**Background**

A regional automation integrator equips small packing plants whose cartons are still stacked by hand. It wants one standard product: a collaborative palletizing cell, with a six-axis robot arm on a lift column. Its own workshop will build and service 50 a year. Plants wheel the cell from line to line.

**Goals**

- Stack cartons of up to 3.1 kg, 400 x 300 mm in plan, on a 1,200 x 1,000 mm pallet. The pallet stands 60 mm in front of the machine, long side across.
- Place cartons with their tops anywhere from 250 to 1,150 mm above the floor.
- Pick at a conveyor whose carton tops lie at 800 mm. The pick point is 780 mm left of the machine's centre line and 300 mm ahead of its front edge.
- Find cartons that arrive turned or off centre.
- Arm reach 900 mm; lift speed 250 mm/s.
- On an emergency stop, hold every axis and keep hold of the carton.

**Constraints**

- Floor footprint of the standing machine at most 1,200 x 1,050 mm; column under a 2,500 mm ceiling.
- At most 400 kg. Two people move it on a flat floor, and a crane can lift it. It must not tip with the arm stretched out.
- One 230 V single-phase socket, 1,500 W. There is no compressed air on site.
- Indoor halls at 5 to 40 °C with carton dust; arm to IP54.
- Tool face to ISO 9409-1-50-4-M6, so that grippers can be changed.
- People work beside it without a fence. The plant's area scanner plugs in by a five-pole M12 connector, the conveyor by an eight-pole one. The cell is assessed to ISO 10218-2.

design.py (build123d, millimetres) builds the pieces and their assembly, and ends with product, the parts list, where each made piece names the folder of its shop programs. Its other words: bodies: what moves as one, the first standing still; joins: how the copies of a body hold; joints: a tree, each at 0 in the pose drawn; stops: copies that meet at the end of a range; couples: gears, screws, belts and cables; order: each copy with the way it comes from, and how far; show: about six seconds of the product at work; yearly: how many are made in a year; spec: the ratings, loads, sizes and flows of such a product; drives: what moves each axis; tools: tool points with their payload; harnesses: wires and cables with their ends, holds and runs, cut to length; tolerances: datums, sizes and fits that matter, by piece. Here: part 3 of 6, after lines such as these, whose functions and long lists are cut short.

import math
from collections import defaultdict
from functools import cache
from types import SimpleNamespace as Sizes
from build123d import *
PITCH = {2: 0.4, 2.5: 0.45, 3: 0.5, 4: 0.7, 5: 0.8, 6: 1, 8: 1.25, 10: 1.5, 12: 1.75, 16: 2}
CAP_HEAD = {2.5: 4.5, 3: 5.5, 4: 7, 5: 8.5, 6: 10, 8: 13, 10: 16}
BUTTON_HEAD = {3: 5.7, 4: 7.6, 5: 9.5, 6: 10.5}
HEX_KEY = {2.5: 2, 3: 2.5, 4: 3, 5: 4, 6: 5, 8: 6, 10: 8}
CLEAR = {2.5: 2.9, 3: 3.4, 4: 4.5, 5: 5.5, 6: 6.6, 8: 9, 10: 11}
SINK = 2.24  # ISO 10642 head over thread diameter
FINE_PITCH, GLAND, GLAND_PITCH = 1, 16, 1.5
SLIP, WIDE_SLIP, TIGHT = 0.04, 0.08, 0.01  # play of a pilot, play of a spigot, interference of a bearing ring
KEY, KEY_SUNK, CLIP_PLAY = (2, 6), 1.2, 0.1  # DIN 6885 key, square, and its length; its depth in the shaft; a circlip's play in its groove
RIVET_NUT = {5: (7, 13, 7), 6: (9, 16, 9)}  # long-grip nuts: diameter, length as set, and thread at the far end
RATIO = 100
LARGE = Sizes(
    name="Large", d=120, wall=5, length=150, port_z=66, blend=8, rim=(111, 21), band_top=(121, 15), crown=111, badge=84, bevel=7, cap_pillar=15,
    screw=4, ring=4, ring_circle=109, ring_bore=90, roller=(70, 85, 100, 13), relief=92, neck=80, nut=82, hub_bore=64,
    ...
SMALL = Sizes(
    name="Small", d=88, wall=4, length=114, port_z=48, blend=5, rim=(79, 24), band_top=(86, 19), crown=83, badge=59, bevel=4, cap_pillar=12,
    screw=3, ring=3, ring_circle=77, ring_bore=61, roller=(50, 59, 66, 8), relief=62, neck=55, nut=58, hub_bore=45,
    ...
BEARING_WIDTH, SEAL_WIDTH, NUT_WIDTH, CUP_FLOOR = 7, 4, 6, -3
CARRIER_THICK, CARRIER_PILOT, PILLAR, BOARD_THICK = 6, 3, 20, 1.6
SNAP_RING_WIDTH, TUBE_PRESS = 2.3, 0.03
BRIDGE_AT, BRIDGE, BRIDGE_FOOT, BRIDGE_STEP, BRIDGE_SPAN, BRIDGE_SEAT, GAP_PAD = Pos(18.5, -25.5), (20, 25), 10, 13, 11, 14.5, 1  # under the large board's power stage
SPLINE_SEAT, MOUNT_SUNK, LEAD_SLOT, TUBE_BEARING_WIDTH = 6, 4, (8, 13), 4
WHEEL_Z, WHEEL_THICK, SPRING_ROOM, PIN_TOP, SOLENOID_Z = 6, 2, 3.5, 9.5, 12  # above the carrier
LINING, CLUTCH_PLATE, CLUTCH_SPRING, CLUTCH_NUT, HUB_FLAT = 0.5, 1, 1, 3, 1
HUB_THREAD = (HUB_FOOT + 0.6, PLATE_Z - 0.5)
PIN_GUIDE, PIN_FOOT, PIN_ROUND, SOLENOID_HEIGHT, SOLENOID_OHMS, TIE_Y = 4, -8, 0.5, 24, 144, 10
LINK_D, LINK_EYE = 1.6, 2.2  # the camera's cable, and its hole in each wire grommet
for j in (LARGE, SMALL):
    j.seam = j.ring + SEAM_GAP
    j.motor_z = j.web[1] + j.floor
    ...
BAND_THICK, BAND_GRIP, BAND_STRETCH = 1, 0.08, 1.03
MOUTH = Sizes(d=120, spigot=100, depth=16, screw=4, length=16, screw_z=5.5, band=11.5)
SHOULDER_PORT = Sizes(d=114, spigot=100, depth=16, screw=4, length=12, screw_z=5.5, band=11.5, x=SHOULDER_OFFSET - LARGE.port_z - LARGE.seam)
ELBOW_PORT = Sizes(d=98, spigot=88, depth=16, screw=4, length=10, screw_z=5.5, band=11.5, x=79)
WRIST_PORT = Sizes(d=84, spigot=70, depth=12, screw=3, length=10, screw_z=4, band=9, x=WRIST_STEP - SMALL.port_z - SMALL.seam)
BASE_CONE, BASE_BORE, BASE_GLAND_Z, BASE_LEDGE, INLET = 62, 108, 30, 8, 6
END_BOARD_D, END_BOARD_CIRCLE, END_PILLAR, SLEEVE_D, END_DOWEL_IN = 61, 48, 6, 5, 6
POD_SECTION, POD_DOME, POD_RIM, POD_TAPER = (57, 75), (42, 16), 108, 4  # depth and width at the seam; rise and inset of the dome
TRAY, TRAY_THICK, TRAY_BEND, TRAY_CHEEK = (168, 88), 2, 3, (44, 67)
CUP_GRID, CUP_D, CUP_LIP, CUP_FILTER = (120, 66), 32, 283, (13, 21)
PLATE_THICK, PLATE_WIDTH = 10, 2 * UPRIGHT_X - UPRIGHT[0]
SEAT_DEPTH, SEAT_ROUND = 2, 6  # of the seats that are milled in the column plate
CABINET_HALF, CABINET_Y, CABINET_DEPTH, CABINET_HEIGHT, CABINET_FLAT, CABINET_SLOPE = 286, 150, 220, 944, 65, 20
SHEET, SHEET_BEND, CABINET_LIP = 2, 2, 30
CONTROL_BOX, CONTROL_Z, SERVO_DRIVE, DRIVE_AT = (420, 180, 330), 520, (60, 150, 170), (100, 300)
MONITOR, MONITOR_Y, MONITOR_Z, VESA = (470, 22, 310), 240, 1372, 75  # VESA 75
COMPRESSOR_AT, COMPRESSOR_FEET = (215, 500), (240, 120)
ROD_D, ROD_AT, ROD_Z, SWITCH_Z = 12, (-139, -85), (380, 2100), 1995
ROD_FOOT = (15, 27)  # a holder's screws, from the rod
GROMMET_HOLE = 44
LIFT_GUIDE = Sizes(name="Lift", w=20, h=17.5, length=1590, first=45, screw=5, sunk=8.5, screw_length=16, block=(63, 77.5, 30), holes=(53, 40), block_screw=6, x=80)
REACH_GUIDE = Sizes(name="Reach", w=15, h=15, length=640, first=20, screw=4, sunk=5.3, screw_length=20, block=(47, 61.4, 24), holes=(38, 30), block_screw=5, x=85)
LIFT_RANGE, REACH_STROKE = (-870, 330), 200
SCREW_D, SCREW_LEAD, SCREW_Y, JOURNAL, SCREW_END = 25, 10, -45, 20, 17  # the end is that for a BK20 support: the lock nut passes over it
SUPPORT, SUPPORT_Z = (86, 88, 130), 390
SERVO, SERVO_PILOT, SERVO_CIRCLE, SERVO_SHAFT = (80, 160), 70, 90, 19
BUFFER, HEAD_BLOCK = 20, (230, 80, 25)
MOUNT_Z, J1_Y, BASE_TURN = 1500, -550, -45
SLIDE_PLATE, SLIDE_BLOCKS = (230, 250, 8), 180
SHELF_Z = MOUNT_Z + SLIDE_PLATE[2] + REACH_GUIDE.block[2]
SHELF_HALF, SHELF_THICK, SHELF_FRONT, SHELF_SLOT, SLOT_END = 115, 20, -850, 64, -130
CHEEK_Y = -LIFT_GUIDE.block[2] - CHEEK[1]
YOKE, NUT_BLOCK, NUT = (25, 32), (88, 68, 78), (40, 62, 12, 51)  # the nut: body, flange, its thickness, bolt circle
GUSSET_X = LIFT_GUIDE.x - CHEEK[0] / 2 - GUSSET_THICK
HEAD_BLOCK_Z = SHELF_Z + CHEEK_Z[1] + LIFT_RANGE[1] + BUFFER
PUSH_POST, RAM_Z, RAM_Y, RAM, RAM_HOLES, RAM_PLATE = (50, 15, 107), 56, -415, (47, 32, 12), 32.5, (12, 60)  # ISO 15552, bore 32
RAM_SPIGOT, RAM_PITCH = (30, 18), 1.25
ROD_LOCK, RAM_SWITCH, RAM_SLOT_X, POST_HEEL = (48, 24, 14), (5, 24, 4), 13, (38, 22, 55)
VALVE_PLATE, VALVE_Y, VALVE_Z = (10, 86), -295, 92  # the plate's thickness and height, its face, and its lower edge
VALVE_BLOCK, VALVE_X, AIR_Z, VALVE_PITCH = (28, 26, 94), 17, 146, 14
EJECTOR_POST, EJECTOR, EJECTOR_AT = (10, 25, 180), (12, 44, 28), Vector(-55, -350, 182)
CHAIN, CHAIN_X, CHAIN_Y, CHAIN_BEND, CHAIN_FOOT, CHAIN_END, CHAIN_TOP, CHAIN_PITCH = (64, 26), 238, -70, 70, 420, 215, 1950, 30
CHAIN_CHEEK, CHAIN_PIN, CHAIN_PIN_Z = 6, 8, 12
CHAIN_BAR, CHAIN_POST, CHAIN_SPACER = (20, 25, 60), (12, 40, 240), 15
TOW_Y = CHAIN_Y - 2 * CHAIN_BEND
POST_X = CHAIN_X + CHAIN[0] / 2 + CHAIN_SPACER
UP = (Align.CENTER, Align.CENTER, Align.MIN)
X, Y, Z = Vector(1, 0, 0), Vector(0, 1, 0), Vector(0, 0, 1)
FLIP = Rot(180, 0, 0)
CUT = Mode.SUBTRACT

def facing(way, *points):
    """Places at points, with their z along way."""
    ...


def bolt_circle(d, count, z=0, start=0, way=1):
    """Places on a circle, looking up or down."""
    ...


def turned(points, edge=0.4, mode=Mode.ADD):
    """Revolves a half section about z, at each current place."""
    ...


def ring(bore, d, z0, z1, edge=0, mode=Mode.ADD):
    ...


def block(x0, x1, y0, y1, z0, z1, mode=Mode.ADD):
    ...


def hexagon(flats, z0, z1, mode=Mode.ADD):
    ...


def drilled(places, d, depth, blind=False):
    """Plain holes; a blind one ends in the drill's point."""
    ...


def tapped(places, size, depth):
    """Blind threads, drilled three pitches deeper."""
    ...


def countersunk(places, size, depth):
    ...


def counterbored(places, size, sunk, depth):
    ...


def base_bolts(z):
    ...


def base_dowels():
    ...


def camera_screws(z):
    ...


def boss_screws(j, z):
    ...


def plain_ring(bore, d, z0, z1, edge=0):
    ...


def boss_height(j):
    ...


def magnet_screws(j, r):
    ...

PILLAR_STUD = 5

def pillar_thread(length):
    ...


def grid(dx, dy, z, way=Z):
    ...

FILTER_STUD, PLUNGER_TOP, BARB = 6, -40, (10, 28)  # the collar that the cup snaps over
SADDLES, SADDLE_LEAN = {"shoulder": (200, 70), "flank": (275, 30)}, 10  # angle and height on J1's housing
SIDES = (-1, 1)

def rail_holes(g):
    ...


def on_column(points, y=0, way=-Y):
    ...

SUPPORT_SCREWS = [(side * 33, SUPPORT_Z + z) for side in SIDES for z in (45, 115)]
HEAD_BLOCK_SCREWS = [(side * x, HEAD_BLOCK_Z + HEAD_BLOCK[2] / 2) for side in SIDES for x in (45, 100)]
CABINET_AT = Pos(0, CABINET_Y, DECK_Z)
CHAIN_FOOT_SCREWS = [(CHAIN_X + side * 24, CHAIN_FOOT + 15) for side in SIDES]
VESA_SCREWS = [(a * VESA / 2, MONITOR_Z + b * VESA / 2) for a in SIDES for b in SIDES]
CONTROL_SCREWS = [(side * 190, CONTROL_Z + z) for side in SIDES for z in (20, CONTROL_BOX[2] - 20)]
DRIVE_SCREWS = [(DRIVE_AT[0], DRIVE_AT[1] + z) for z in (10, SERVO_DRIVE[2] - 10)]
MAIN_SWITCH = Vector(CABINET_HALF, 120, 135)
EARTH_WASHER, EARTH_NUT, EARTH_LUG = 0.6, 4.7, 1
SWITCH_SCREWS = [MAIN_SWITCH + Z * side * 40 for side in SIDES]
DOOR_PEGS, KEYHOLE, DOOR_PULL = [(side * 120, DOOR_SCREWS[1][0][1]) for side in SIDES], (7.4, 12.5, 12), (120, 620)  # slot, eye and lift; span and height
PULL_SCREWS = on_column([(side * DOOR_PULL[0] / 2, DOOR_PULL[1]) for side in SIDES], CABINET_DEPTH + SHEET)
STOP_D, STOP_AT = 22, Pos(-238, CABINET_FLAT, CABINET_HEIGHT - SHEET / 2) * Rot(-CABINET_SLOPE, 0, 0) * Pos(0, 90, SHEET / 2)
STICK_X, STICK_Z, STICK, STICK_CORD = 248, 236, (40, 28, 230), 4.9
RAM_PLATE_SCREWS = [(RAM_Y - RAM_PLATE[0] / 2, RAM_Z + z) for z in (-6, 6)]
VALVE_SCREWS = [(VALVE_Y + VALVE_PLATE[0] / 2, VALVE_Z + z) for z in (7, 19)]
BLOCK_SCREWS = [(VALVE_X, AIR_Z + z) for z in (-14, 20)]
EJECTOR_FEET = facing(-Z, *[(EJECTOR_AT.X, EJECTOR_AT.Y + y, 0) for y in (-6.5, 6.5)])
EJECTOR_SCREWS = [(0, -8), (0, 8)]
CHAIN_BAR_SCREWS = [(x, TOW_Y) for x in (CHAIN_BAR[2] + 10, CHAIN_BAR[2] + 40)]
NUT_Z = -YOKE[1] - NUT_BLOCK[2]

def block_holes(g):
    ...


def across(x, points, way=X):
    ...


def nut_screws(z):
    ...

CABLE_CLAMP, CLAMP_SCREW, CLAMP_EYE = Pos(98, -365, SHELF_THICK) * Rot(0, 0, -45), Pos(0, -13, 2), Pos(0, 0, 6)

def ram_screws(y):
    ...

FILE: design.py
def make_cylinder_plate():
    thick, height = RAM_PLATE
    with BuildPart() as plate:
        block(-GUSSET_X, GUSSET_X, RAM_Y - thick, RAM_Y, RAM_Z - height / 2, RAM_Z + height / 2)
        drilled(on_column([(0, RAM_Z)], RAM_Y - thick), RAM_SPIGOT[0] + 1, thick)
        drilled(ram_screws(RAM_Y - thick), CLEAR[6], thick)
        for side in SIDES:
            tapped(across(side * GUSSET_X, RAM_PLATE_SCREWS, X * side), 5, 10)
    return plate.part


def make_valve_plate():
    """It bridges the gussets over the cylinder."""
    thick, height = VALVE_PLATE
    with BuildPart() as plate:
        block(-GUSSET_X, GUSSET_X, VALVE_Y, VALVE_Y + thick, VALVE_Z, VALVE_Z + height)
        drilled(on_column(BLOCK_SCREWS, VALVE_Y), CLEAR[5], thick)
        for side in SIDES:
            tapped(across(side * GUSSET_X, VALVE_SCREWS, X * side), 5, 10)
    return plate.part


def make_ejector_post():
    thick, width, height = EJECTOR_POST
    with BuildPart() as post:
        with Locations((EJECTOR_AT.X, EJECTOR_AT.Y, SHELF_THICK)):
            Box(thick, width, height, align=UP)
        tapped([Pos(0, 0, SHELF_THICK) * p for p in EJECTOR_FEET], 5, 12)
        drilled([Pos(EJECTOR_AT) * p for p in across(thick / 2, EJECTOR_SCREWS)], CLEAR[4], thick)
    return post.part


POST_SCREWS = [(TOW_Y, SHELF_THICK + z) for z in (7, 18)]
TOW_SCREWS = [(TOW_Y, CHAIN_END + z) for z in (8, 22)]


def make_chain_bar():
    w, h, start = CHAIN_BAR
    with BuildPart() as bar:
        block(start, POST_X, TOW_Y - w / 2, TOW_Y + w / 2, SHELF_THICK, SHELF_THICK + h)
        drilled(facing(Z, *[(x, y, SHELF_THICK + h) for x, y in CHAIN_BAR_SCREWS]), CLEAR[6], h)
        tapped(across(POST_X, POST_SCREWS), 5, 10)
    return bar.part


def make_chain_post():
    thick, w, height = CHAIN_POST
    with BuildPart() as post:
        block(POST_X, POST_X + thick, TOW_Y - w / 2, TOW_Y + w / 2, 10, 10 + height)
        drilled(across(POST_X + thick, POST_SCREWS + TOW_SCREWS), CLEAR[5], thick)
    return post.part


def make_chain_spacer():
    with BuildPart() as spacer:
        block(CHAIN_X + CHAIN[0] / 2, POST_X, TOW_Y - CHAIN_POST[1] / 2, TOW_Y + CHAIN_POST[1] / 2, CHAIN_END, CHAIN_END + CHAIN_PITCH)
        drilled(across(POST_X, TOW_SCREWS), CLEAR[5], CHAIN_SPACER)
    return spacer.part


BUFFER_PLACES = facing(-Z, *[(side * LIFT_GUIDE.x, SCREW_Y, HEAD_BLOCK_Z) for side in SIDES])
TOP_BEARING = (JOURNAL, 47, 14)  # 6204
TOP_BEARING_Z = HEAD_BLOCK_Z + HEAD_BLOCK[2] - TOP_BEARING[2]


def make_head_block():
    """It carries the screw's top bearing and the upper buffers"""
    w, depth, thick = HEAD_BLOCK
    top, seat = HEAD_BLOCK_Z + thick, TOP_BEARING[1] - TIGHT
    with BuildPart() as head:
        block(-w / 2, w / 2, -depth, 0, HEAD_BLOCK_Z, top)
        with Locations((0, SCREW_Y)):
            turned([(0, top), (seat + 1, top), (seat, top - 0.5), (seat, TOP_BEARING_Z), (40, TOP_BEARING_Z), (40, HEAD_BLOCK_Z), (0, HEAD_BLOCK_Z)], 0, CUT)
        tapped(on_column(HEAD_BLOCK_SCREWS, 0, Y), 8, 19)
        tapped(BUFFER_PLACES, 6, 12)
    return head.part


# ---------------------------------------------------------------- reach slide: from the arm's mounting face, on J1
SLIDE_AT = Pos(0, J1_Y, MOUNT_Z)
BASE_ON_SLIDE = FLIP * Rot(0, 0, BASE_TURN)
POST_Y = -SLIDE_PLATE[1] / 2
POST_FEET = facing(-Z, *[(side * 15, POST_Y + y, 0) for side in SIDES for y in (10, POST_HEEL[0] - 8)])
ROD_HEIGHT = SHELF_Z + RAM_Z - MOUNT_Z
SLIDE_SCREWS = facing(-Z, *[(a * REACH_GUIDE.x + x, b * SLIDE_BLOCKS / 2 + y, 0) for a in SIDES for b in SIDES for x, y in block_holes(REACH_GUIDE)])


def make_slide_plate():
    thick = SLIDE_PLATE[2]
    with BuildPart() as plate:
        with BuildSketch():
            RectangleRounded(*SLIDE_PLATE[:2], 4)
        extrude(amount=thick)
        drilled([BASE_ON_SLIDE * p for p in base_bolts(0)], CLEAR[10], thick)
        drilled([BASE_ON_SLIDE * p * FLIP for p in base_dowels()], 6, thick)
        countersunk(SLIDE_SCREWS, 5, thick)
        countersunk(POST_FEET, 6, thick)
    return plate.part


def make_push_post():
    """Its heel takes the rod's moment on two rows of screws."""
    (w, thick, height), (heel, low, high) = PUSH_POST, POST_HEEL
    with BuildPart() as post:
        with BuildSketch(Plane((0, POST_Y, SLIDE_PLATE[2]), x_dir=Y, z_dir=X)) as side:
            Polygon((0, 0), (heel, 0), (heel, low), (thick, high), (thick, height), (0, height), align=None)
            fillet(side.vertices().sort_by_distance((thick, high))[0], 12)
        extrude(amount=w / 2, both=True)
        tapped([Pos(0, 0, SLIDE_PLATE[2]) * p for p in POST_FEET], 6, 14)
        drilled(on_column([(0, ROD_HEIGHT)], POST_Y), CLEAR[10], thick)  # the rod is set in line with the rails here
    return post.part


# ================================================================ bought parts of lift and cabinet
def rail_section(g, play=0):
    """A profile rail on y = 0, standing toward -y, with a waist that the block grips."""
    w, h = g.w / 2 + play, g.h + play
    side = [(w, 0), (w, -0.3 * g.h), (w - 2.5, -0.45 * g.h), (w - 2.5, -0.6 * g.h), (w, -0.75 * g.h), (w, 1.5 - h), (w - 1.5, -h)]
    return Face(Wire.make_polygon(side + [(-x, y) for x, y in reversed(side)]))


def rail_screws(g, y):
    return on_column([(0, z) for z in rail_holes(g)], y)


def make_rail(g):
    with BuildPart() as rail:
        extrude(rail_section(g), g.length, dir=Z)
        counterbored(rail_screws(g, -g.h), g.screw, g.sunk, g.h)
    return rail.part


def make_block(g):
    w, length, h = g.block
    with BuildPart() as runner:
        block(-g.w * 1.08, g.w * 1.08, 1 - h, -4.5, -length / 2, length / 2)
        block(-w / 2, w / 2, -h, 10 - h, -length / 3, length / 3)
        extrude(rail_section(g, 0.05), length, dir=Z, both=True, mode=CUT)
        drilled(on_column(block_holes(g), -h), g.block_screw, 10)
    return runner.part


SUPPORT_TOP = SUPPORT_Z + SUPPORT[2]
SLEEVE_Z = SUPPORT_TOP - 50
SERVO_SCREWS = bolt_circle(SERVO_CIRCLE, 4, SUPPORT_Z, 45, -1)


def make_screw_support():
    """Motor bracket and paired angular contact bearings in one, about the screw's axis."""
    w, depth, _ = SUPPORT
    with BuildPart() as support:
        block(-w / 2, w / 2, -SCREW_Y - depth, -SCREW_Y, SUPPORT_Z, SUPPORT_TOP)
        block(-24, 24, -depth, 30, SUPPORT_Z + 14, SLEEVE_Z, CUT)
        turned([(0, SUPPORT_Z), (SERVO_PILOT, SUPPORT_Z), (SERVO_PILOT, SUPPORT_Z + 4), (46, SUPPORT_Z + 4), (46, SLEEVE_Z), (30.1, SLEEVE_Z), (30.1, SUPPORT_TOP), (0, SUPPORT_TOP)], 0, CUT)
        counterbored(on_column(SUPPORT_SCREWS, -SCREW_Y - depth), 8, depth - 31, depth)
        drilled(SERVO_SCREWS, 6, 14)
    return support.part


def make_support_sleeve():
    with BuildPart() as sleeve:
        ring(JOURNAL, 30, SLEEVE_Z - 1, SUPPORT_TOP)
        ring(JOURNAL, 36, SLEEVE_Z - 10, SLEEVE_Z - 0.1, 0.5)
    return sleeve.part


def make_ball_screw():
    with BuildPart() as screw:
        turned([(0, SUPPORT_Z + 43), (SCREW_END, SUPPORT_Z + 43), (SCREW_END, SLEEVE_Z - 12), (JOURNAL, SLEEVE_Z - 12, 0.6), (JOURNAL, SUPPORT_TOP), (SCREW_D, SUPPORT_TOP), (SCREW_D, TOP_BEARING_Z),
                (JOURNAL, TOP_BEARING_Z), (JOURNAL, TOP_BEARING_Z + 20), (0, TOP_BEARING_Z + 20)], 0.8)
    return screw.part


def make_ball_nut():
    body, flange, thick, _ = NUT
    with BuildPart() as nut:
        with Locations((0, SCREW_Y, NUT_Z)):
            turned([(SCREW_D + 0.1, -thick), (flange, -thick), (flange, 0), (body - SLIP, 0), (body - SLIP, 73), (SCREW_D + 0.1, 73)])
            Box(flange, 48, 200, mode=Mode.INTERSECT)
        drilled(nut_screws(NUT_Z - thick), CLEAR[6], thick)
    return nut.part


def make_lower_buffer():
    return plain_ring(31, 40, SUPPORT_TOP, SUPPORT_TOP + BUFFER, 1)


def make_upper_buffer():
    with BuildPart() as buffer:
        turned([(0, -10), (6, -10), (6, 0), (25, 0), (25, BUFFER, 2), (0, BUFFER)])
    return buffer.part


def make_top_bearing_inner():
    return plain_ring(JOURNAL, 28.6, 0, TOP_BEARING[2])


def make_top_bearing_outer():
    return plain_ring(28.7, TOP_BEARING[1], 0, TOP_BEARING[2], 0.3)


def make_coupling():
    z = SUPPORT_Z + 16
    with BuildPart() as coupling:
        turned([(SERVO_SHAFT, z), (40, z), (40, z + 18), (34, z + 18), (34, z + 30), (40, z + 30), (40, z + 48), (SCREW_END, z + 48), (SCREW_END, z + 24), (SERVO_SHAFT, z + 24)])
    return coupling.part


SERVO_PLUGS = {"servo": SUPPORT_Z - 75, "encoder": SUPPORT_Z - 125}


def make_lift_servo():
    w, length = SERVO
    with BuildPart() as servo:
        block(-w / 2, w / 2, -w / 2, w / 2, SUPPORT_Z - length, SUPPORT_Z - 8)
        chamfer(servo.edges().filter_by(Axis.Z), 25)
        block(-w / 2, w / 2, -w / 2, w / 2, SUPPORT_Z - 8, SUPPORT_Z)
        ring(0, SERVO_PILOT - SLIP, SUPPORT_Z, SUPPORT_Z + 3, 0.5)
        ring(0, SERVO_SHAFT + 0.1, SUPPORT_Z - 60, SUPPORT_Z + 3, mode=CUT)
        drilled([p * Pos(0, 0, 8) for p in SERVO_SCREWS], CLEAR[6], 8)
    return servo.part


def make_servo_shaft():
    return plain_ring(0, SERVO_SHAFT, SUPPORT_Z - 59.9, SUPPORT_Z + 35, 0.5)


RAM_LENGTH, RAM_CAP, PISTON = ROD_LOCK[0] + 94 + REACH_STROKE, 32, 30
RAM_TOP, BORE_START = RAM_Z + RAM[0] / 2, ROD_LOCK[0] + RAM_CAP
RAM_PORTS = {"lock": Vector(0, RAM_Y + 20, RAM_TOP + ROD_LOCK[2]), "back": Vector(0, RAM_Y + ROD_LOCK[0] + 16, RAM_TOP), "out": Vector(0, RAM_Y + RAM_LENGTH - 16, RAM_TOP)}
RAM_SWITCHES = {"front switch": Pos(-RAM_SLOT_X, RAM_Y + BORE_START + PISTON / 2, RAM_TOP),
                "rear switch": Pos(RAM_SLOT_X, RAM_Y + BORE_START + PISTON / 2 + REACH_STROKE, RAM_TOP) * Rot(0, 0, 180)}
ROD_SHOULDER = J1_Y + POST_Y + PUSH_POST[1]


def make_reach_cylinder():
    """The rod lock comes on its front; air in the upright cartridge opens the jaws against their spring. Two slots take the end switches."""
    (w, bore, rod), slot = RAM, RAM_SWITCH[0]
    with BuildPart() as barrel:
        block(-w / 2, w / 2, RAM_Y, RAM_Y + RAM_LENGTH, RAM_Z - w / 2, RAM_TOP)
        fillet(barrel.edges().filter_by(Axis.Y), 5)
        with Locations(*facing(Y, (0, RAM_Y, RAM_Z))):
            ring(rod + 0.1, RAM_SPIGOT[0], -RAM_SPIGOT[1], 0)
            turned([(0, 0), (rod + 0.1, 0), (rod + 0.1, BORE_START), (bore, BORE_START), (bore, RAM_LENGTH - RAM_CAP), (0, RAM_LENGTH - RAM_CAP)], 0, CUT)
        drilled(ram_screws(RAM_Y), 6, 16)
        with Locations(*[(side * RAM_SLOT_X, RAM_Y, RAM_TOP) for side in SIDES]):
            block(-slot / 2, slot / 2, BORE_START, RAM_LENGTH - RAM_CAP, -RAM_SWITCH[2], 0, CUT)
        with Locations(RAM_PORTS["lock"]):
            ring(0, ROD_LOCK[1], -ROD_LOCK[2], 0)
        with Locations(*RAM_PORTS.values()):
            hexagon(12, 0, 14)
    return barrel.part


def make_cylinder_switch():
    w, length, half = RAM_SWITCH
    with BuildPart() as switch:
        Box(w, length, 2 * half)
    return switch.part


def make_piston_rod():
    """With the lock nut that comes on it."""
    _, bore, rod = RAM
    tip = ROD_SHOULDER - RAM_Y
    with BuildPart() as piston:
        with Locations(*facing(Y, (0, RAM_Y, RAM_Z))):
            turned([(0, tip - 26), (10, tip - 26), (10, tip), (17, tip), (17, tip + 5), (rod, tip + 5), (rod, BORE_START), (bore - 0.1, BORE_START),
                    (bore - 0.1, BORE_START + PISTON), (0, BORE_START + PISTON)])
    return piston.part


# The valve block and what it carries: from the middle of its back, level with its air gallery.
VALVE_AT, FITTING, PORT_STUB, NIPPLE = Pos(VALVE_X, VALVE_Y, AIR_Z), 14, 8, (10, 7)
VALVE_FOOT, VALVE_FRONT = -24, -VALVE_BLOCK[1]
VALVE_TOP = VALVE_FOOT + VALVE_BLOCK[2]
LEFT, RIGHT = (side * VALVE_PITCH / 2 for side in SIDES)
VALVE_PORTS = {"cable": ((VALVE_BLOCK[0] / 2, VALVE_FRONT / 2, VALVE_TOP - 14), X),
               "lock": ((LEFT, VALVE_FRONT, VALVE_TOP - 8), -Y), "back": ((RIGHT, VALVE_FRONT, VALVE_TOP - 8), -Y), "out": ((RIGHT, -6.5, VALVE_TOP), Z),
               "front switch": ((RIGHT, 0, VALVE_TOP - 26), Y), "rear switch": ((RIGHT, 0, VALVE_TOP - 9), Y),
               "ejector air 1": ((LEFT, 0, VALVE_TOP - 9), Y), "ejector air 2": ((LEFT, 0, VALVE_TOP - 26), Y),
               "ejector lead 1": ((LEFT, -6.5, VALVE_TOP), Z), "ejector lead 2": ((LEFT, -19.5, VALVE_TOP), Z)}
VALVE_SEATS = [Pos(x, VALVE_FRONT, VALVE_FOOT + 4) for x in (LEFT, RIGHT)]
VALVE_BODY, VALVE_COIL, REGULATOR, SHUT_OFF = (12, 22, 48), 22, 28, 40
AIR_INLET = Pos(VALVE_BLOCK[0] / 2, VALVE_FRONT / 2, 0) * Rot(0, 90, 0)
REGULATOR_AT = Pos(-(VALVE_BLOCK[0] + REGULATOR) / 2 - 5, -REGULATOR / 2 - 2, 0)
GAUGE_PORT, REGULATOR_PORT = facing(-Y, (0, -REGULATOR / 2, 0))[0], facing(-X, (REGULATOR / 2 + 5, 1, 0))[0]
STATION_SCREWS, COIL_SCREW = on_column([(0, 9), (0, 31)]), Pos(0, -9.5, VALVE_BODY[2])  # where they enter the part below
STATION_GRIP, STATION_THREAD = 14, 8
EJECTORS = [Pos(EJECTOR_AT + X * side * (EJECTOR_POST[0] + EJECTOR[0]) / 2) for side in SIDES]


def nipple(port):
    with Locations(port):
        ring(0, NIPPLE[0], -NIPPLE[1], 1)


def station_holes(places):
    drilled(moved(places, STATION_GRIP), CLEAR[3], STATION_GRIP)
    drilled(moved(places, STATION_GRIP + 10), 6, 10)


def station_screws():
    return [seat * place for seat in VALVE_SEATS for place in STATION_SCREWS]


def make_valve_block():
    """The base of the valves, with their push-in fittings and M8 sockets."""
    half = VALVE_BLOCK[0] / 2
    with BuildPart() as valve:
        block(-half, half, VALVE_FRONT, 0, VALVE_FOOT, VALVE_TOP)
        for at, way in VALVE_PORTS.values():
            with Locations(*facing(way, at)):
                ring(0, 11, 0, PORT_STUB, 1)
        drilled(on_column([(0, z - AIR_Z) for _, z in BLOCK_SCREWS], 0, Y), 5, 12)
        drilled([AIR_INLET, REGULATOR_AT * REGULATOR_PORT], NIPPLE[0], NIPPLE[1] + 2)
        drilled(station_screws(), 3, STATION_THREAD)
    return valve.part

def make_solenoid_valve():
    """Its two buttons are the hand override."""
    w, depth, height = VALVE_BODY
    with BuildPart() as valve:
        block(-w / 2, w / 2, -depth, 0, 0, height)
        chamfer(valve.edges().filter_by(Axis.X).group_by(Axis.Y)[0].sort_by(Axis.Z)[0], 5)
        with Locations(*on_column([(0, 20), (0, 41)], -depth)):
            ring(0, 6, 0, 1.5, 0.4)
        station_holes(STATION_SCREWS)
        drilled([COIL_SCREW], 3, STATION_THREAD)
    return valve.part


def make_valve_coil():
    w, depth, height = VALVE_BODY
    with BuildPart() as coil:
        block(-w / 2, w / 2, 3 - depth, 0, height, height + VALVE_COIL)
        fillet(coil.edges().filter_by(Axis.Z).group_by(Axis.Y)[0], 3)
        station_holes([COIL_SCREW])
    return coil.part


def make_filter_regulator():
    """Screwed into the valve block's flank: bowl and drain below, setting knob above."""
    half = REGULATOR / 2
    with BuildPart() as regulator:
        Box(REGULATOR, REGULATOR, REGULATOR)
        fillet(regulator.edges().filter_by(Axis.Z), 4)
        block(half, half + 5, -7, 9, -9, 9)
        nipple(REGULATOR_PORT)
        turned([(0, -52), (7, -52), (7, -46), (18, -44), (24, -37), (24, -half), (18, -half), (18, half + 8), (25, half + 8), (23, half + 34), (0, half + 34)], 1)
        drilled([GAUGE_PORT], NIPPLE[0], NIPPLE[1] + 2)
    return regulator.part


def make_air_gauge():
    d, length = NIPPLE
    with BuildPart() as gauge:
        turned([(0, -length), (d, -length), (d, 0), (23, 0), (23, 12), (19, 12), (19, 11), (0, 11)], 0.6)
    return gauge.part


def make_shut_off_valve():
    """It vents the carriage for service."""
    d, length = NIPPLE
    with BuildPart() as valve:
        turned([(0, -length), (d, -length), (d, 0), (16, 0, 0), (16, 9), (20, 9), (20, 31), (15, 31), (15, SHUT_OFF), (0, SHUT_OFF)], 1)
        hexagon(17, 0, 6)
        with Locations(*facing(-X, (0, 0, SHUT_OFF / 2))):
            turned([(0, -17), (14, -17), (14, 16), (22, 16), (22, 22), (0, 22)], 1)
        block(-31, -22, -3, 3, SHUT_OFF / 2 - 10, SHUT_OFF / 2 + 10)
    return valve.part


def make_ejector():
    """Air goes in at the back and out by the silencer below; the vacuum port is in front."""
    _, length, height = EJECTOR
    with BuildPart() as ejector:
        Box(*EJECTOR)
        fillet(ejector.edges().filter_by(Axis.X), 3)
        with Locations(*facing(Y, (0, 0, 0))):
            ring(0, 10.5, -length / 2 - PORT_STUB, length / 2 + PORT_STUB, 1)
        with Locations((0, 13, -height / 2)):
            ring(0, 9, -22, 0, 1)
        drilled(across(EJECTOR[0] / 2, EJECTOR_SCREWS), CLEAR[4], EJECTOR[0])
    return ejector.part


LANES = {"valve": (-14, 5.7), "arm": (0, 8), "air": (14, 8)}  # offset across the chain, and diameter


def chain_end(places):
    """An end bracket. The last link snaps over its two pins."""
    w, h = CHAIN
    ear = w / 2 - CHAIN_CHEEK - 0.2
    with BuildPart() as end:
        block(ear - 3, ear, 4.5 - h / 2, h / 2 - 4.5, 0, CHAIN_PITCH + CHAIN_PIN_Z + CHAIN_PIN)
        with Locations(*across(ear, [(0, CHAIN_PITCH + CHAIN_PIN_Z)])):
            ring(0, CHAIN_PIN, 0, 4)
        mirror(about=Plane.YZ)
        block(-w / 2, w / 2, -h / 2, h / 2, 0, CHAIN_PITCH)
        for x, d in LANES.values():
            drilled([Pos(x, 0, CHAIN_PITCH)], d + 0.4, CHAIN_PITCH)
        drilled(places, 5, 10)
    return end.part


CHAIN_FOOT_THREADS = on_column([(x - CHAIN_X, z - CHAIN_FOOT) for x, z in CHAIN_FOOT_SCREWS], CHAIN[1] / 2, Y)
CHAIN_TOW_THREADS = across(CHAIN[0] / 2, [(0, z - CHAIN_END) for _, z in TOW_SCREWS])


def make_chain_foot():
    return chain_end(CHAIN_FOOT_THREADS)


def make_chain_tow():
    return chain_end(CHAIN_TOW_THREADS)


def chain_band(half, inset=0):
    """The chain seen along x: up the trough, over the bend and down to the carriage."""
    foot, tow, middle = CHAIN_FOOT + CHAIN_PITCH, SHELF_Z + CHAIN_END + CHAIN_PITCH, CHAIN_Y - CHAIN_BEND
    with BuildSketch(Plane.YZ.offset(CHAIN_X - CHAIN[0] / 2 + inset)) as band:
        with BuildLine():
            Polyline((CHAIN_Y + half, CHAIN_TOP), (CHAIN_Y + half, foot), (CHAIN_Y - half, foot), (CHAIN_Y - half, CHAIN_TOP))
            Polyline((TOW_Y + half, CHAIN_TOP), (TOW_Y + half, tow), (TOW_Y - half, tow), (TOW_Y - half, CHAIN_TOP))
            for side in SIDES:
                CenterArc((middle, CHAIN_TOP), CHAIN_BEND + side * half, 0, 180)
        make_face()
    return band.sketch


def make_energy_chain():
    w, h = CHAIN
    windows = [Pos(CHAIN_X, CHAIN_Y, z) for z in range(CHAIN_TOP - 15, CHAIN_FOOT + 40, -CHAIN_PITCH)]
    windows += [Pos(CHAIN_X, TOW_Y, z) for z in range(CHAIN_TOP - 15, SHELF_Z + CHAIN_END + 40, -CHAIN_PITCH)]
    windows += [Pos(CHAIN_X, CHAIN_Y - CHAIN_BEND, CHAIN_TOP) * Rot(a, 0, 0) * Pos(0, CHAIN_BEND, 0) for a in range(15, 180, 30)]
    with BuildPart() as chain:
        extrude(chain_band(h / 2 - 0.5), w, dir=X)
        extrude(chain_band(h / 2 - 4, CHAIN_CHEEK), w - 2 * CHAIN_CHEEK, dir=X, mode=CUT)
        drilled(across(CHAIN_X + w / 2, [(y, z + CHAIN_PITCH + CHAIN_PIN_Z) for y, z in ((CHAIN_Y, CHAIN_FOOT), (TOW_Y, SHELF_Z + CHAIN_END))]), CHAIN_PIN + 0.2, w)
        with Locations(*windows):
            Box(w - 20, h + 4, 10, mode=CUT)
    return chain.part


def make_sensor_rod():
    return plain_ring(0, ROD_D, 0, ROD_Z[1] - ROD_Z[0])


def make_rod_holder():
    foot = -ROD_AT[1] - SEAT_DEPTH
    with BuildPart() as holder:
        block(-9, 9, -12, foot, -7, 7)
        block(9, ROD_FOOT[1] + 6, foot - 8, foot, -7, 7)
        ring(0, ROD_D, -7, 7, mode=CUT)
        drilled(on_column([(x, 0) for x in ROD_FOOT], foot - 8), CLEAR[5], 8)
    return holder.part


def make_home_switch():
    """An inductive switch in a rod clamp; the carriage's left cheek passes it at 2 mm, 10 before the upper buffers."""
    with BuildPart() as switch:
        block(-9, -ROD_AT[0] - SHELF_HALF - 2, -20, CHEEK_Y + 20 - ROD_AT[1], -9, 9)
        ring(0, ROD_D, -9, 9, mode=CUT)
    return switch.part


def make_tie_mount():
    with BuildPart() as mount:
        block(-9.5, 9.5, -9.5, 9.5, 0, 1.5)
        block(-4, 4, -4, 4, 1.5, 5)
        block(-2.5, 2.5, -4, 4, 1.5, 3.3, CUT)
    return mount.part


def make_cable_clamp():
    d = LANES["arm"][1]
    with BuildPart() as clamp:
        block(-6, 6, -20, 0, 0, 2)
        with Locations(CLAMP_EYE * Rot(0, 90, 0)):
            ring(d, d + 3.8, -6, 6)
        drilled([CLAMP_SCREW], CLEAR[5], 2)
    return clamp.part


def make_cord_clip():
    """The stick's cord is pulled out of it by hand."""
    with BuildPart() as clip:
        block(-9.5, 9.5, -9.5, 9.5, 0, 1.5)
        block(-5, 5, -4, 4, 1.5, 9)
        with Locations(CLAMP_EYE * Rot(0, 90, 0)):
            ring(0, STICK_CORD, -5, 5, mode=CUT)
        block(-5, 5, -1.9, 1.9, 6, 9, CUT)
    return clip.part


def make_saddle_mount():
    """A four-way tie mount that is curved to the shoulder."""
    with BuildPart() as mount:
        add(make_tie_mount())
        block(-4, 4, -2.5, 2.5, 1.5, 3.3, CUT)
        block(-9.5, 9.5, -9.5, 9.5, -2, 0)
        with Locations(*facing(X.rotate(Axis.Z, -SADDLE_LEAN), (0, 0, -LARGE.d / 2))):
            ring(0, LARGE.d, -20, 20, mode=CUT)
    return mount.part


def make_grommet():
    d = GROMMET_HOLE
    with BuildPart() as grommet:
        turned([(d - 6, -2), (d + 3, -2), (d + 3, 0), (d, 0), (d, PLATE_THICK), (d + 3, PLATE_THICK), (d + 3, PLATE_THICK + 2), (d - 6, PLATE_THICK + 2)], 0.6)
    return grommet.part


def make_cable_gland(bore):
    with BuildPart() as gland:
        hexagon(19, 0, 3.5)
        turned([(0, -8), (GLAND, -8), (GLAND, 0), (15.2, 0), (15.2, 5.5), (21.2, 5.5), (21.2, 19), (15.2, 25), (0, 25)], 0)
        ring(0, bore, -8, 25, mode=CUT)
    return gland.part


def make_base_socket():
    with BuildPart() as inlet:
        turned([(0, -8), (GLAND, -8), (GLAND, 0), (21, 0), (21, 3), (17, 3), (17, INLET), (14, INLET), (14, 3), (0, 3)])
    return inlet.part


def make_cell_socket():
    """M12 to IEC 61076-2-101, for a hole of M16."""
    with BuildPart() as inlet:
        turned([(0, -12), (12, -12), (12, -8), (GLAND, -8), (GLAND, 0), (15, 0), (15, 13), (0, 13)])
        hexagon(19, 0, 4)
        ring(8.2, 12, 5, 13, mode=CUT)
    return inlet.part


def make_gland_nut():
    return make_nut(GLAND, 22, 5)


def make_control_box():
    w, depth, height = CONTROL_BOX
    with BuildPart() as box:
        block(-w / 2, w / 2, SHEET, SHEET + depth, CONTROL_Z, CONTROL_Z + height)
        drilled(on_column(CONTROL_SCREWS, SHEET), 5, 10)
    return box.part


def make_servo_drive():
    (w, depth, height), (x, z) = SERVO_DRIVE, DRIVE_AT
    with BuildPart() as drive:
        block(x - w / 2, x + w / 2, SHEET, SHEET + depth, z, z + height)
        drilled(on_column(DRIVE_SCREWS, SHEET), 5, 10)
    return drive.part


def make_main_switch():
    with BuildPart() as switch:
        with Locations(MAIN_SWITCH):
            block(0, 22, -42, 42, -55, 55)
            block(22, 32, -5, 5, -22, 22)
        drilled(facing(-X, *SWITCH_SCREWS), 5, 10)
    return switch.part


def make_stop_button():
    with BuildPart() as button:
        turned([(0, -40), (19, -40), (19, -12), (STOP_D, -12), (STOP_D, 0), (30, 0), (30, 9), (22, 9), (22, 16), (40, 16), (40, 23), (28, 28), (0, 28)])
    return button.part


def make_door_peg():
    with BuildPart() as peg:
        turned([(0, -7), (5, -7), (5, 0), (7, 0, 0), (7, 2.5), (11, 2.5), (11, 5.2), (0, 5.2)])
        block(-0.6, 0.6, -6, 6, 3.9, 5.2, CUT)
    return peg.part


def make_door_pull():
    (span, z), y = DOOR_PULL, CABINET_DEPTH + SHEET
    with BuildPart() as pull:
        block(-span / 2 - 8, span / 2 + 8, y, y + 40, z - 10, z + 10)
        fillet(pull.edges().filter_by(Axis.Z).group_by(Axis.Y)[-1], 14)
        block(8 - span / 2, span / 2 - 8, y, y + 30, z - 10, z + 10, CUT)
        drilled(PULL_SCREWS, 5, 12)
    return pull.part


STICK_AT, STICK_MAGNETS = CABINET_AT * Pos(STICK_X, 0, STICK_Z), on_column([(0, 40), (0, 190)], 0, Y)


def make_hand_controller():
    """The wired stick with the stop button; it stands in its holster, and two magnets draw it to the cabinet."""
    w, depth, height = STICK
    with BuildPart() as stick:
        block(-w / 2, w / 2, -depth, 0, 0, height)
        fillet(stick.edges().filter_by(Axis.Y), 10)
        with Locations(*facing(-Y, (0, -depth, 200))):
            turned([(0, 0), (16, 0), (16, 8), (30, 8), (30, 16, 3), (0, 16)])
        with Locations(*on_column([(0, z) for z in (70, 100, 130, 160)], -depth)):
            ring(0, 16, 0, 2, 0.5)
        drilled(STICK_MAGNETS, 20.1, 3)
    return stick.part


def make_magnet():
    return plain_ring(0, 20, -3, 0)


def make_monitor():
    w, depth, height = MONITOR
    with BuildPart() as monitor:
        block(-w / 2, w / 2, MONITOR_Y, MONITOR_Y + depth, MONITOR_Z - height / 2, MONITOR_Z + height / 2)
        block(12 - w / 2, w / 2 - 12, MONITOR_Y + depth - 2, MONITOR_Y + depth, MONITOR_Z - height / 2 + 18, MONITOR_Z + height / 2 - 12, CUT)
        drilled(on_column(VESA_SCREWS, MONITOR_Y), 4, 10)
    return monitor.part


TANK, TANK_Z, PUMP, PUMP_Z = (140, 370, 45), 82, (124, 270, 35), 222  # diameter, length and depth of the domed ends
PUMP_HEAD_X, INTAKE_AT, TRAP_AT = 70, Vector(122, -8, 365), Vector(130, -66, 290)
TANK_GAUGE, AIR_OUTLET = Vector(146, -66, 102), Vector(170, -90, 82)
TRAP_PORT, TANK_PORT = facing(-Y, TRAP_AT + Y * 24, TANK_GAUGE - Y * 6)


def domed(size, z):
    """A drum along x with dished ends."""
    d, length, dome = size
    with BuildPart() as drum:
        with BuildSketch(Plane.XY.offset(z)):
            Rectangle(length - 2 * dome, d)
            with GridLocations(length - 2 * dome, 0, 2, 1):
                Ellipse(dome, d / 2)
            split(bisect_by=Plane.XZ, keep=Keep.BOTTOM)
        revolve(axis=Axis((0, 0, z), X))
    return drum.part


def make_compressor():
    """Tank on two feet; on it the motor with its finned cylinder, intake filter and pressure switch."""
    with BuildPart() as unit:
        add(domed(TANK, TANK_Z))
        add(domed(PUMP, PUMP_Z))
        with BuildSketch():
            with GridLocations(COMPRESSOR_FEET[0], 0, 2, 1):
                SlotOverall(COMPRESSOR_FEET[1] + 24, 30, rotation=90)
        extrude(amount=4)
        with GridLocations(COMPRESSOR_FEET[0], 0, 2, 1):
            block(-12, 12, -40, 40, 4, 50)
        with GridLocations(150, 0, 2, 1):
            ring(0, 44, TANK_Z + 50, PUMP_Z - 40)
        with Locations((PUMP_HEAD_X, 0, PUMP_Z)):
            turned([(0, 30), (56, 30), (56, 126), (80, 126), (80, 137), (64, 145), (0, 145)], 2)
            for z in range(72, 120, 11):
                ring(0, 84, z, z + 4, 1)
        with Locations(*facing(-Y, INTAKE_AT)):
            ring(0, 46, -20, 20, 6)
            ring(0, 14, 20, 25, 2)
        with Locations(*facing(-Y, (PUMP_HEAD_X + 26, -20, PUMP_Z + 116))):
            ring(0, 42, 0, 40, 5)
        with Locations(*facing(Y, TRAP_AT + Y * 24)):
            ring(0, 18, 0, 50)
        with Locations(*facing(X, (PUMP_HEAD_X, 0, TRAP_AT.Z))):
            ring(0, 24, 0, TRAP_AT.X - PUMP_HEAD_X + 14, 2)
        with Locations(*facing(Y, TANK_GAUGE - Y * 6)):
            hexagon(17, 0, 20)
        with Locations(*facing(Y, AIR_OUTLET)):
            turned([(0, 0), (13, 0), (13, 8), (22, 8), (22, 30), (16, 30), (16, 60), (0, 60)], 1)
        drilled(grid(*COMPRESSOR_FEET, 4), CLEAR[6], 4)
        drilled([TRAP_PORT, TANK_PORT], NIPPLE[0], NIPPLE[1] + 2)
    return unit.part


def make_water_trap():
    """Head, bowl and drain cock."""
    with BuildPart() as trap:
        with Locations(TRAP_AT):
            turned([(0, -96), (10, -96), (10, -82), (24, -76), (36, -56), (36, -22), (44, -22), (44, 14), (26, 22), (26, 32), (0, 32)], 2)
        with Locations(*facing(Y, TRAP_AT)):
            hexagon(17, 0, 24)
        nipple(TRAP_PORT)
    return trap.part


def make_tank_gauge():
    with BuildPart() as gauge:
        with Locations(*facing(-Y, TANK_GAUGE)):
            turned([(0, 6), (28, 6), (28, 20), (24, 20), (24, 18.5), (0, 18.5)], 0.8)
        nipple(TANK_PORT)
    return gauge.part


# ================================================================ fasteners
def make_screw(size, length):
    """ISO 4762"""
    with BuildPart() as screw:
        turned([(0, -length), (size, -length), (size, 0), (CAP_HEAD[size], 0, 0), (CAP_HEAD[size], size), (0, size)], 0.1 * size)
        hexagon(HEX_KEY[size], 0.45 * size, size, CUT)
    return screw.part


def make_sunk_screw(size, length):
    """ISO 10642"""
    with BuildPart() as screw:
        turned([(0, -length), (size, -length), (size, (1 - SINK) * size / 2), (SINK * size, 0), (0, 0)], 0.1 * size)
        hexagon(0.63 * size, -0.44 * size, 0, CUT)
    return screw.part


def make_button_screw(size, length):
    """ISO 7380"""
    head = BUTTON_HEAD[size]
    with BuildPart() as screw:
        turned([(0, -length), (size, -length), (size, 0), (head, 0), (head, 0.08 * size), (0.9 * head, 0.22 * size), (0.8 * size, 0.55 * size), (0, 0.55 * size)], 0.1 * size)
        hexagon(0.63 * size, 0.15 * size, size, CUT)
    return screw.part


def make_set_screw(size, length):
    """ISO 4026"""
    with BuildPart() as screw:
        turned([(0, -length), (size, -length), (size, 0, 0), (0, 0)], 0.1 * size)
        hexagon(size / 2, -size / 2, 0, CUT)
    return screw.part


def make_tapping_screw(length):
    with BuildPart() as screw:
        turned([(0, -length), (0.6, -length), (2.9, 2.3 - length), (2.9, 0), (5.5, 0), (5.5, 1.4), (3.6, 2.4), (0, 2.4)], 0)
    return screw.part


def make_dowel(d, length):
    """ISO 2338"""
    return plain_ring(0, d, 0, length, 0.1 * d)


def make_nut(size=10, flats=16, height=8.4):
    """ISO 4032"""
    with BuildPart() as nut:
        hexagon(flats, 0, height)
        ring(0, size, 0, height, mode=CUT)
    return nut.part


def make_stiff_nut():
    """ISO 7040"""
    with BuildPart() as nut:
        add(make_nut(6, 10, 5.2))
        turned([(6, 5.2), (9.4, 5.2), (8, 7), (6, 7)], 0)
    return nut.part


def make_foot_nut():
    """ISO 4035"""
    return make_nut(16, 24, 8)


def make_rod_nut():
    return make_nut()


def make_rivet_nut(size):
    d, length, thread = RIVET_NUT[size]
    with BuildPart() as nut:
        turned([(size + 0.6, 0), (d, 0), (d, -length), (size, -length), (size, thread - length), (size + 0.6, thread - length)], 0)
    return nut.part


def make_toothed_washer():
    return plain_ring(5.3, 10, 0, EARTH_WASHER)


def make_earth_nut():
    return make_nut(5, 8, EARTH_NUT)


def make_ejector_nut():
    return make_nut(4, 7, 3.2)


def make_thin_nut():
    """ISO 4035"""
    return make_nut(height=5)


# ================================================================ parts list
PIECES = {}
ALUMINIUM, CASTING, STEEL, ALLOY_STEEL, SHEET_STEEL, STAINLESS = "aluminium 6061-T6", "aluminium A356", "mild steel S235", "alloy steel 42CrMo4", "steel DC01", "stainless steel 304"
SHEET_ALUMINIUM = "aluminium 5052-H32"
ARM_GREY, CAP_GREY, PALE_GREY, BLUE, CABINET_GREY = "#5b5c60 paint", "#4d4f53 plastic", "#b4b6b4 paint", "#123f96 paint", "#b3b3ac paint"


def made(name, material, finish, **more):
    PIECES[name] = {"folder": name.lower().replace(" ", "_"), "material": material, "finish": finish, **more}


def bought(name, sold_as, finish, grams, material="steel", **more):
    PIECES[name] = {"bought": sold_as, "finish": finish, "material": material, "grams": grams, **more}


def point(place, *offset):
    return [round(v, 4) for v in (place * Pos(*offset or (0, 0, 0))).position]


def way(place, along=Z):
    return [round(v, 7) for v in (place * Pos(along)).position - place.position]


def threads(places, size, depth, male=False, pitch=None):
    return [{"male": male, "d": size, "pitch": pitch or PITCH[size], "from": point(p), "to": point(p, 0, 0, -depth)} for p in places]


def air_ports(*places):
    return threads(places, NIPPLE[0], NIPPLE[1] + 2, False, FINE_PITCH)


def air_nipple(place=Location()):
    return threads([place], *NIPPLE, True, FINE_PITCH)


for name in ("Base", "Shoulder housing", "Elbow housing", "Wrist housing", "Upper arm tube", "Forearm tube"):
    made(name, CASTING, ARM_GREY)
made("Elbow bend", CASTING, "#97999b paint")
for name, s, colour in (("Mouth band", MOUTH, "#1d1e21"), ("Shoulder band", SHOULDER_PORT, "#45474b"), ("Elbow band", ELBOW_PORT, "#45474b"),
                        ("Wrist band", WRIST_PORT, "#45474b"), ("End band", WRIST_PORT, "#a9abaa")):
    bought(name, f"flat endless stretch band, bore {(s.d - 2 * BAND_THICK) / BAND_STRETCH:.0f}, {s.band} wide", colour + " rubber", round(s.d * s.band / 270), "rubber NBR")
for name in ("End module", "Tool flange", "Gripper stem", "Gripper head", "Carriage cheek", "Yoke", "Nut block", "Shelf", "Gusset", "Cylinder plate",
             "Chain bar", "Chain post", "Chain spacer", "Head block", "Push post", "Heat bridge", "Valve plate", "Ejector post", "Cross rod"):
    made(name, ALUMINIUM, "aluminium")
for name in ("Runner", "Cross beam", "Foot plate", "Foot gusset", "Castor plate", "Upright", "Chain upright", "Column plate", "Column cap", "Column flange"):
    made(name, STEEL, BLUE)
made("Handle socket", STEEL, "#3c3d40 paint")
for name in ("Cabinet body", "Cabinet roof", "Cabinet floor", "Cabinet door"):
    made(name, SHEET_STEEL, CABINET_GREY)
made("Chain trough", SHEET_STEEL, "#34363b paint")
made("Cabinet panel", SHEET_ALUMINIUM, "#333234 paint")
made("Deck", STEEL, "#a9aaa8 paint")
made("Monitor bracket", STEEL, CABINET_GREY)
for name in ("Push handle", "Handle post", "Sensor rod"):
    made(name, STAINLESS, "stainless steel")
for name in ("Camera pod", "Camera face"):
    made(name, "PA12", PALE_GREY)
made("Stick holster", "PA12", "black paint")
made("Slide plate", STEEL, "blackened steel")
made("Rod clamp", ALUMINIUM, "black anodised aluminium")
made("Cheek block", "acetal (POM)", "#bdbbb0 plastic")
for name in ("Cup tray", "Index tab"):
    made(name, SHEET_ALUMINIUM, "aluminium")
made("Light ring", "acrylic", "#dfe6f5 plastic")
made("Lamp diffuser", "acrylic", "#d8d9d6 plastic")
made("Tool board", "FR4", "green plastic")
made("Brake pin", ALLOY_STEEL, "steel")
made("Brake spring", "spring steel", "steel")

for j in (LARGE, SMALL):
    n, pick = j.name, lambda large, small: large if j is LARGE else small
    bore, _, outside, width = j.roller
    made(n + " cap", "PC-ABS V0", CAP_GREY)
    made(n + " cap band", "rubber NBR", "#c2c3c4 rubber")
    made(n + " cap gasket", "foam", "#3c3d40 foam")
    made(n + " drive board", "FR4", "green plastic")
    for name in ("motor case", "bearing carrier", "clamp ring"):
        made(f"{n} {name}", ALUMINIUM, "aluminium")
    for name in ("wire tube", "clutch plate"):
        made(f"{n} {name}", STAINLESS, "stainless steel")
    for name in ("motor shaft", "tube hub"):
        made(f"{n} {name}", ALLOY_STEEL, "steel")
    made(n + " brake wheel", "spring steel", "steel")
    made(n + " brake hub", ALLOY_STEEL, "steel", threads=threads([Pos(0, 0, HUB_THREAD[1])], j.sleeve, HUB_THREAD[1] - HUB_THREAD[0], True, FINE_PITCH))
    made(n + " clutch nut", ALLOY_STEEL, "steel", threads=threads([Pos(0, 0, CLUTCH_NUT)], j.sleeve, CLUTCH_NUT, False, FINE_PITCH))
    made(n + " output flange", "aluminium 7075-T6", "aluminium", threads=threads([Pos(0, 0, width + NUT_WIDTH)], bore, NUT_WIDTH - 1, True, FINE_PITCH))
    made(n + " lock nut", ALLOY_STEEL, "steel", threads=threads([Pos(0, 0, NUT_WIDTH)], bore, NUT_WIDTH, False, FINE_PITCH))
    motor = f"frameless servo motor {j.stator[1]} x {j.stator[2]}, 48 V {j.watts} W"
    bought(n + " stator", motor, "copper", pick(710, 125))
    bought(n + " rotor", motor, "blackened steel", pick(295, 38))
    gear = f"strain wave reducer, {pick('high-torque ', '')}component set size {j.gear}, {RATIO}:1"
    bought(n + " circular spline", gear, "steel", pick(185, 62))
    bought(n + " flexspline", gear, "steel", pick(115, 50), threads=threads(boss_screws(j, CUP_FLOOR), j.boss_screw, boss_height(j)))
    bought(n + " wave generator", gear, "steel", pick(150, 58))
    roller = f"sealed crossed roller bearing {bore} x {outside} x {width}"
    bought(n + " roller inner", roller, "steel", pick(160, 40))
    bought(n + " roller outer", roller, "steel", pick(190, 40))
    bought(n + " wave washer", f"wave washer for ball bearing {j.bearing}", "blackened steel", 1, "spring steel")
    bought(n + " shaft seal", f"shaft seal {j.shaft} x {j.shaft + 8} x {SEAL_WIDTH} NBR", "black rubber", 3, "rubber NBR")
    bought(n + " tube seal", f"shaft seal {j.tube[1]} x {j.tube_seal[0]} x {j.tube_seal[1]} NBR", "black rubber", pick(2, 1), "rubber NBR")
    for part in ("inner", "outer"):
        bought(f"{n} tube bearing {part}", f"ball bearing {pick(6704, 6701)}-2RS, {j.tube[1]} x {j.tube_bearing} x {TUBE_BEARING_WIDTH}", "steel", pick(3, 1.5))
    bought(n + " nose clip", f"circlip DIN 471 {j.nose} x {j.nose_clip[1]}", "blackened steel", pick(2, 0.8), "spring steel", flexible=True)
    bought(n + " bore clip", f"snap ring SB {j.bearing}, a circlip without lugs, {SNAP_RING_WIDTH} x {j.bore_clip[1]}", "blackened steel", pick(3.3, 2.4), "spring steel", flexible=True)
    bought(n + " lining", f"friction washer {j.sleeve} x {j.clutch} x {LINING}", "#6b5638 plastic", 0.3, "phenolic laminate")
    bought(n + " clutch spring", f"wave spring washer {j.sleeve} x {j.clutch}, 2.5 high when free, {j.clutch_newtons} N at {CLUTCH_SPRING}", "blackened steel", 1.5, "spring steel")
    bought(n + " o ring", f"ORING {j.spigot - 2.5}x1.5", "black rubber", 1, "rubber NBR")
    bought(n + " wire grommet", f"slit rubber grommet {j.tube[1] + 2}, two holes", "black rubber", 1, "rubber EPDM")
    bought(n + " encoder disc", f"optical encoder disc, bore {j.sleeve}", "chrome", 3)
    bought(n + " magnet ring", f"absolute encoder magnet ring on a steel hub, bore {j.tube[1]}", "blackened steel", 7, threads=threads(magnet_screws(j, 4.5), 2, 4.5))
    bought(n + " read head", f"dual encoder read head for shaft {j.shaft}, BiSS, 3.3 V, with lead", "black plastic", 6, "PBT-GF30")
for part, grams in (("inner", 10), ("outer", 16)):
    bought("Large bearing " + part, "ball bearing 6806-2RS, 30 x 42 x 7", "steel", grams)
    PIECES["Small bearing " + part] = {"bought": "BEARING 6804"}
    PIECES["Top bearing " + part] = {"bought": "BEARING 6204"}
bought("Key", f"parallel key DIN 6885 A {KEY[0]} x {KEY[0]} x {KEY[1]}", "steel", 0.2)
for length in (END_PILLAR, SOLENOID_Z, LARGE.cap_pillar, PILLAR):
    bought(f"Pillar {length}", f"hexagon spacer M3 x {length}, male-female", "brass", round(0.2 * length, 1), "brass",
           threads=threads([Location()], 3, PILLAR_STUD, True) + threads([Pos(0, 0, length)], 3, pillar_thread(length)))
solenoid = f"push solenoid 48 V 1.5 W holding 3.5 N, stroke 2.5, over-excited to 2.2 N at the start, coil {SOLENOID_OHMS} ohm"
bought("Brake solenoid", solenoid, "zinc steel", 20)
bought("Solenoid plunger", solenoid, "steel", 2.4)
bought("Gap pad", f"thermal gap pad {BRIDGE[0]} x {BRIDGE[0]} x {GAP_PAD}, 3 W/mK, insulating, self-adhesive", "#8fa3b8 rubber", 1.2, "silicone")
for name, d in (("Bus clip", SMALL.bundle), ("Camera clip", LINK_D)):
    bought(name, f"nylon P-clip {d}, for M3", "white plastic", 0.2, "PA6")
bought("Tool socket", "M8 panel socket, 4 poles, 24 V 1.5 A, with leads", "nickel", 5, "brass", threads=threads([Location()], 8, 9, True, FINE_PITCH))
bought("Free button", "sealed push button M8, 24 V 0.1 A, with leads", "black plastic", 4, "PBT-GF30", threads=threads([Location()], 8, 9, True, FINE_PITCH))
bought("Camera", "5 megapixel autofocus camera with lamp ring, single-pair Ethernet, 24 V 3 W", "black plastic", 70, "ABS", threads=threads(camera_screws(POD_RIM), 3, 8))
bought("Camera window", "glass disc 21 x 1.5", "clear", 1.3, "glass")
bought("Cup plunger", "level compensator M10 x 1, port M6", "blackened steel", 28, "brass",
       threads=threads([Pos(0, 0, TRAY_THICK)], 10, 18 + TRAY_THICK, True, FINE_PITCH) + threads([Pos(0, 0, PLUNGER_TOP) * FLIP], 6, FILTER_STUD + 2))
bought("Cup filter", "vacuum filter M6 with push-in fitting 6", "#5b97dc plastic", 4, "PBT-GF30", threads=threads([Location()], 6, FILTER_STUD, True))
bought("Suction cup", f"bellows suction cup {CUP_D}, silicone", "#d9d5c5 rubber", 5, "silicone")
bought("Hose fork", "push-in Y fitting 6, 10 bar", "black plastic", 8, "PBT-GF30")
for name, grams in (("Upper arm strap", 16), ("Forearm strap", 12), ("Stem strap", 5)):
    bought(name, f"hook-and-loop hose clip, {name.lower()}", "black rubber", grams, "fabric")
for g, rail_grams, block_grams in ((LIFT_GUIDE, 3500, 400), (REACH_GUIDE, 930, 170)):
    guide = f"linear guide size {g.w}, rail {g.length} with flange blocks"
    bought(g.name + " rail", guide, "steel" if g is LIFT_GUIDE else "blackened steel", rail_grams)
    bought(g.name + " block", guide, "steel", block_grams, threads=threads(on_column(block_holes(g), -g.block[2]), g.block_screw, 10))
bought("Ball screw", f"ball screw {SCREW_D} x {SCREW_LEAD} with flange nut", "steel", 5600, threads=threads([Pos(0, 0, SLEEVE_Z)], JOURNAL, 12, True, FINE_PITCH))
bought("Ball nut", f"ball screw {SCREW_D} x {SCREW_LEAD} with flange nut", "steel", 550)
bought("Screw support", "fixed bearing unit with motor bracket, paired 7204", "blackened steel", 3900, threads=threads(SERVO_SCREWS, 6, 14))
bought("Support sleeve", "fixed bearing unit with motor bracket, paired 7204", "steel", 200, threads=threads([Pos(0, 0, SLEEVE_Z)], JOURNAL, 10, False, FINE_PITCH))
bought("Coupling", f"bellows coupling with clamp hubs {SERVO_SHAFT} / {SCREW_END}, 10 N m", "aluminium", 150, "aluminium")
bought("Lift servo", "AC servo motor 230 V 750 W with brake and absolute encoder", "black paint", 3200)
bought("Servo shaft", "AC servo motor 230 V 750 W with brake and absolute encoder", "steel", 210)
bought("Lower buffer", "rubber buffer ring 31 x 40 x 20", "black rubber", 14, "rubber NR")
bought("Upper buffer", "rubber buffer 25 x 20 with M6 stud", "black rubber", 18, "rubber NR", threads=threads([Location()], 6, 10, True))
cylinder = f"air cylinder ISO 15552, 32 x {REACH_STROKE}, with spring-applied rod lock 600 N, magnetic piston, cushioned, rod and thread extended, 10 bar"
bought("Reach cylinder", cylinder, "aluminium", 800, "aluminium", threads=threads(ram_screws(RAM_Y), 6, 16))
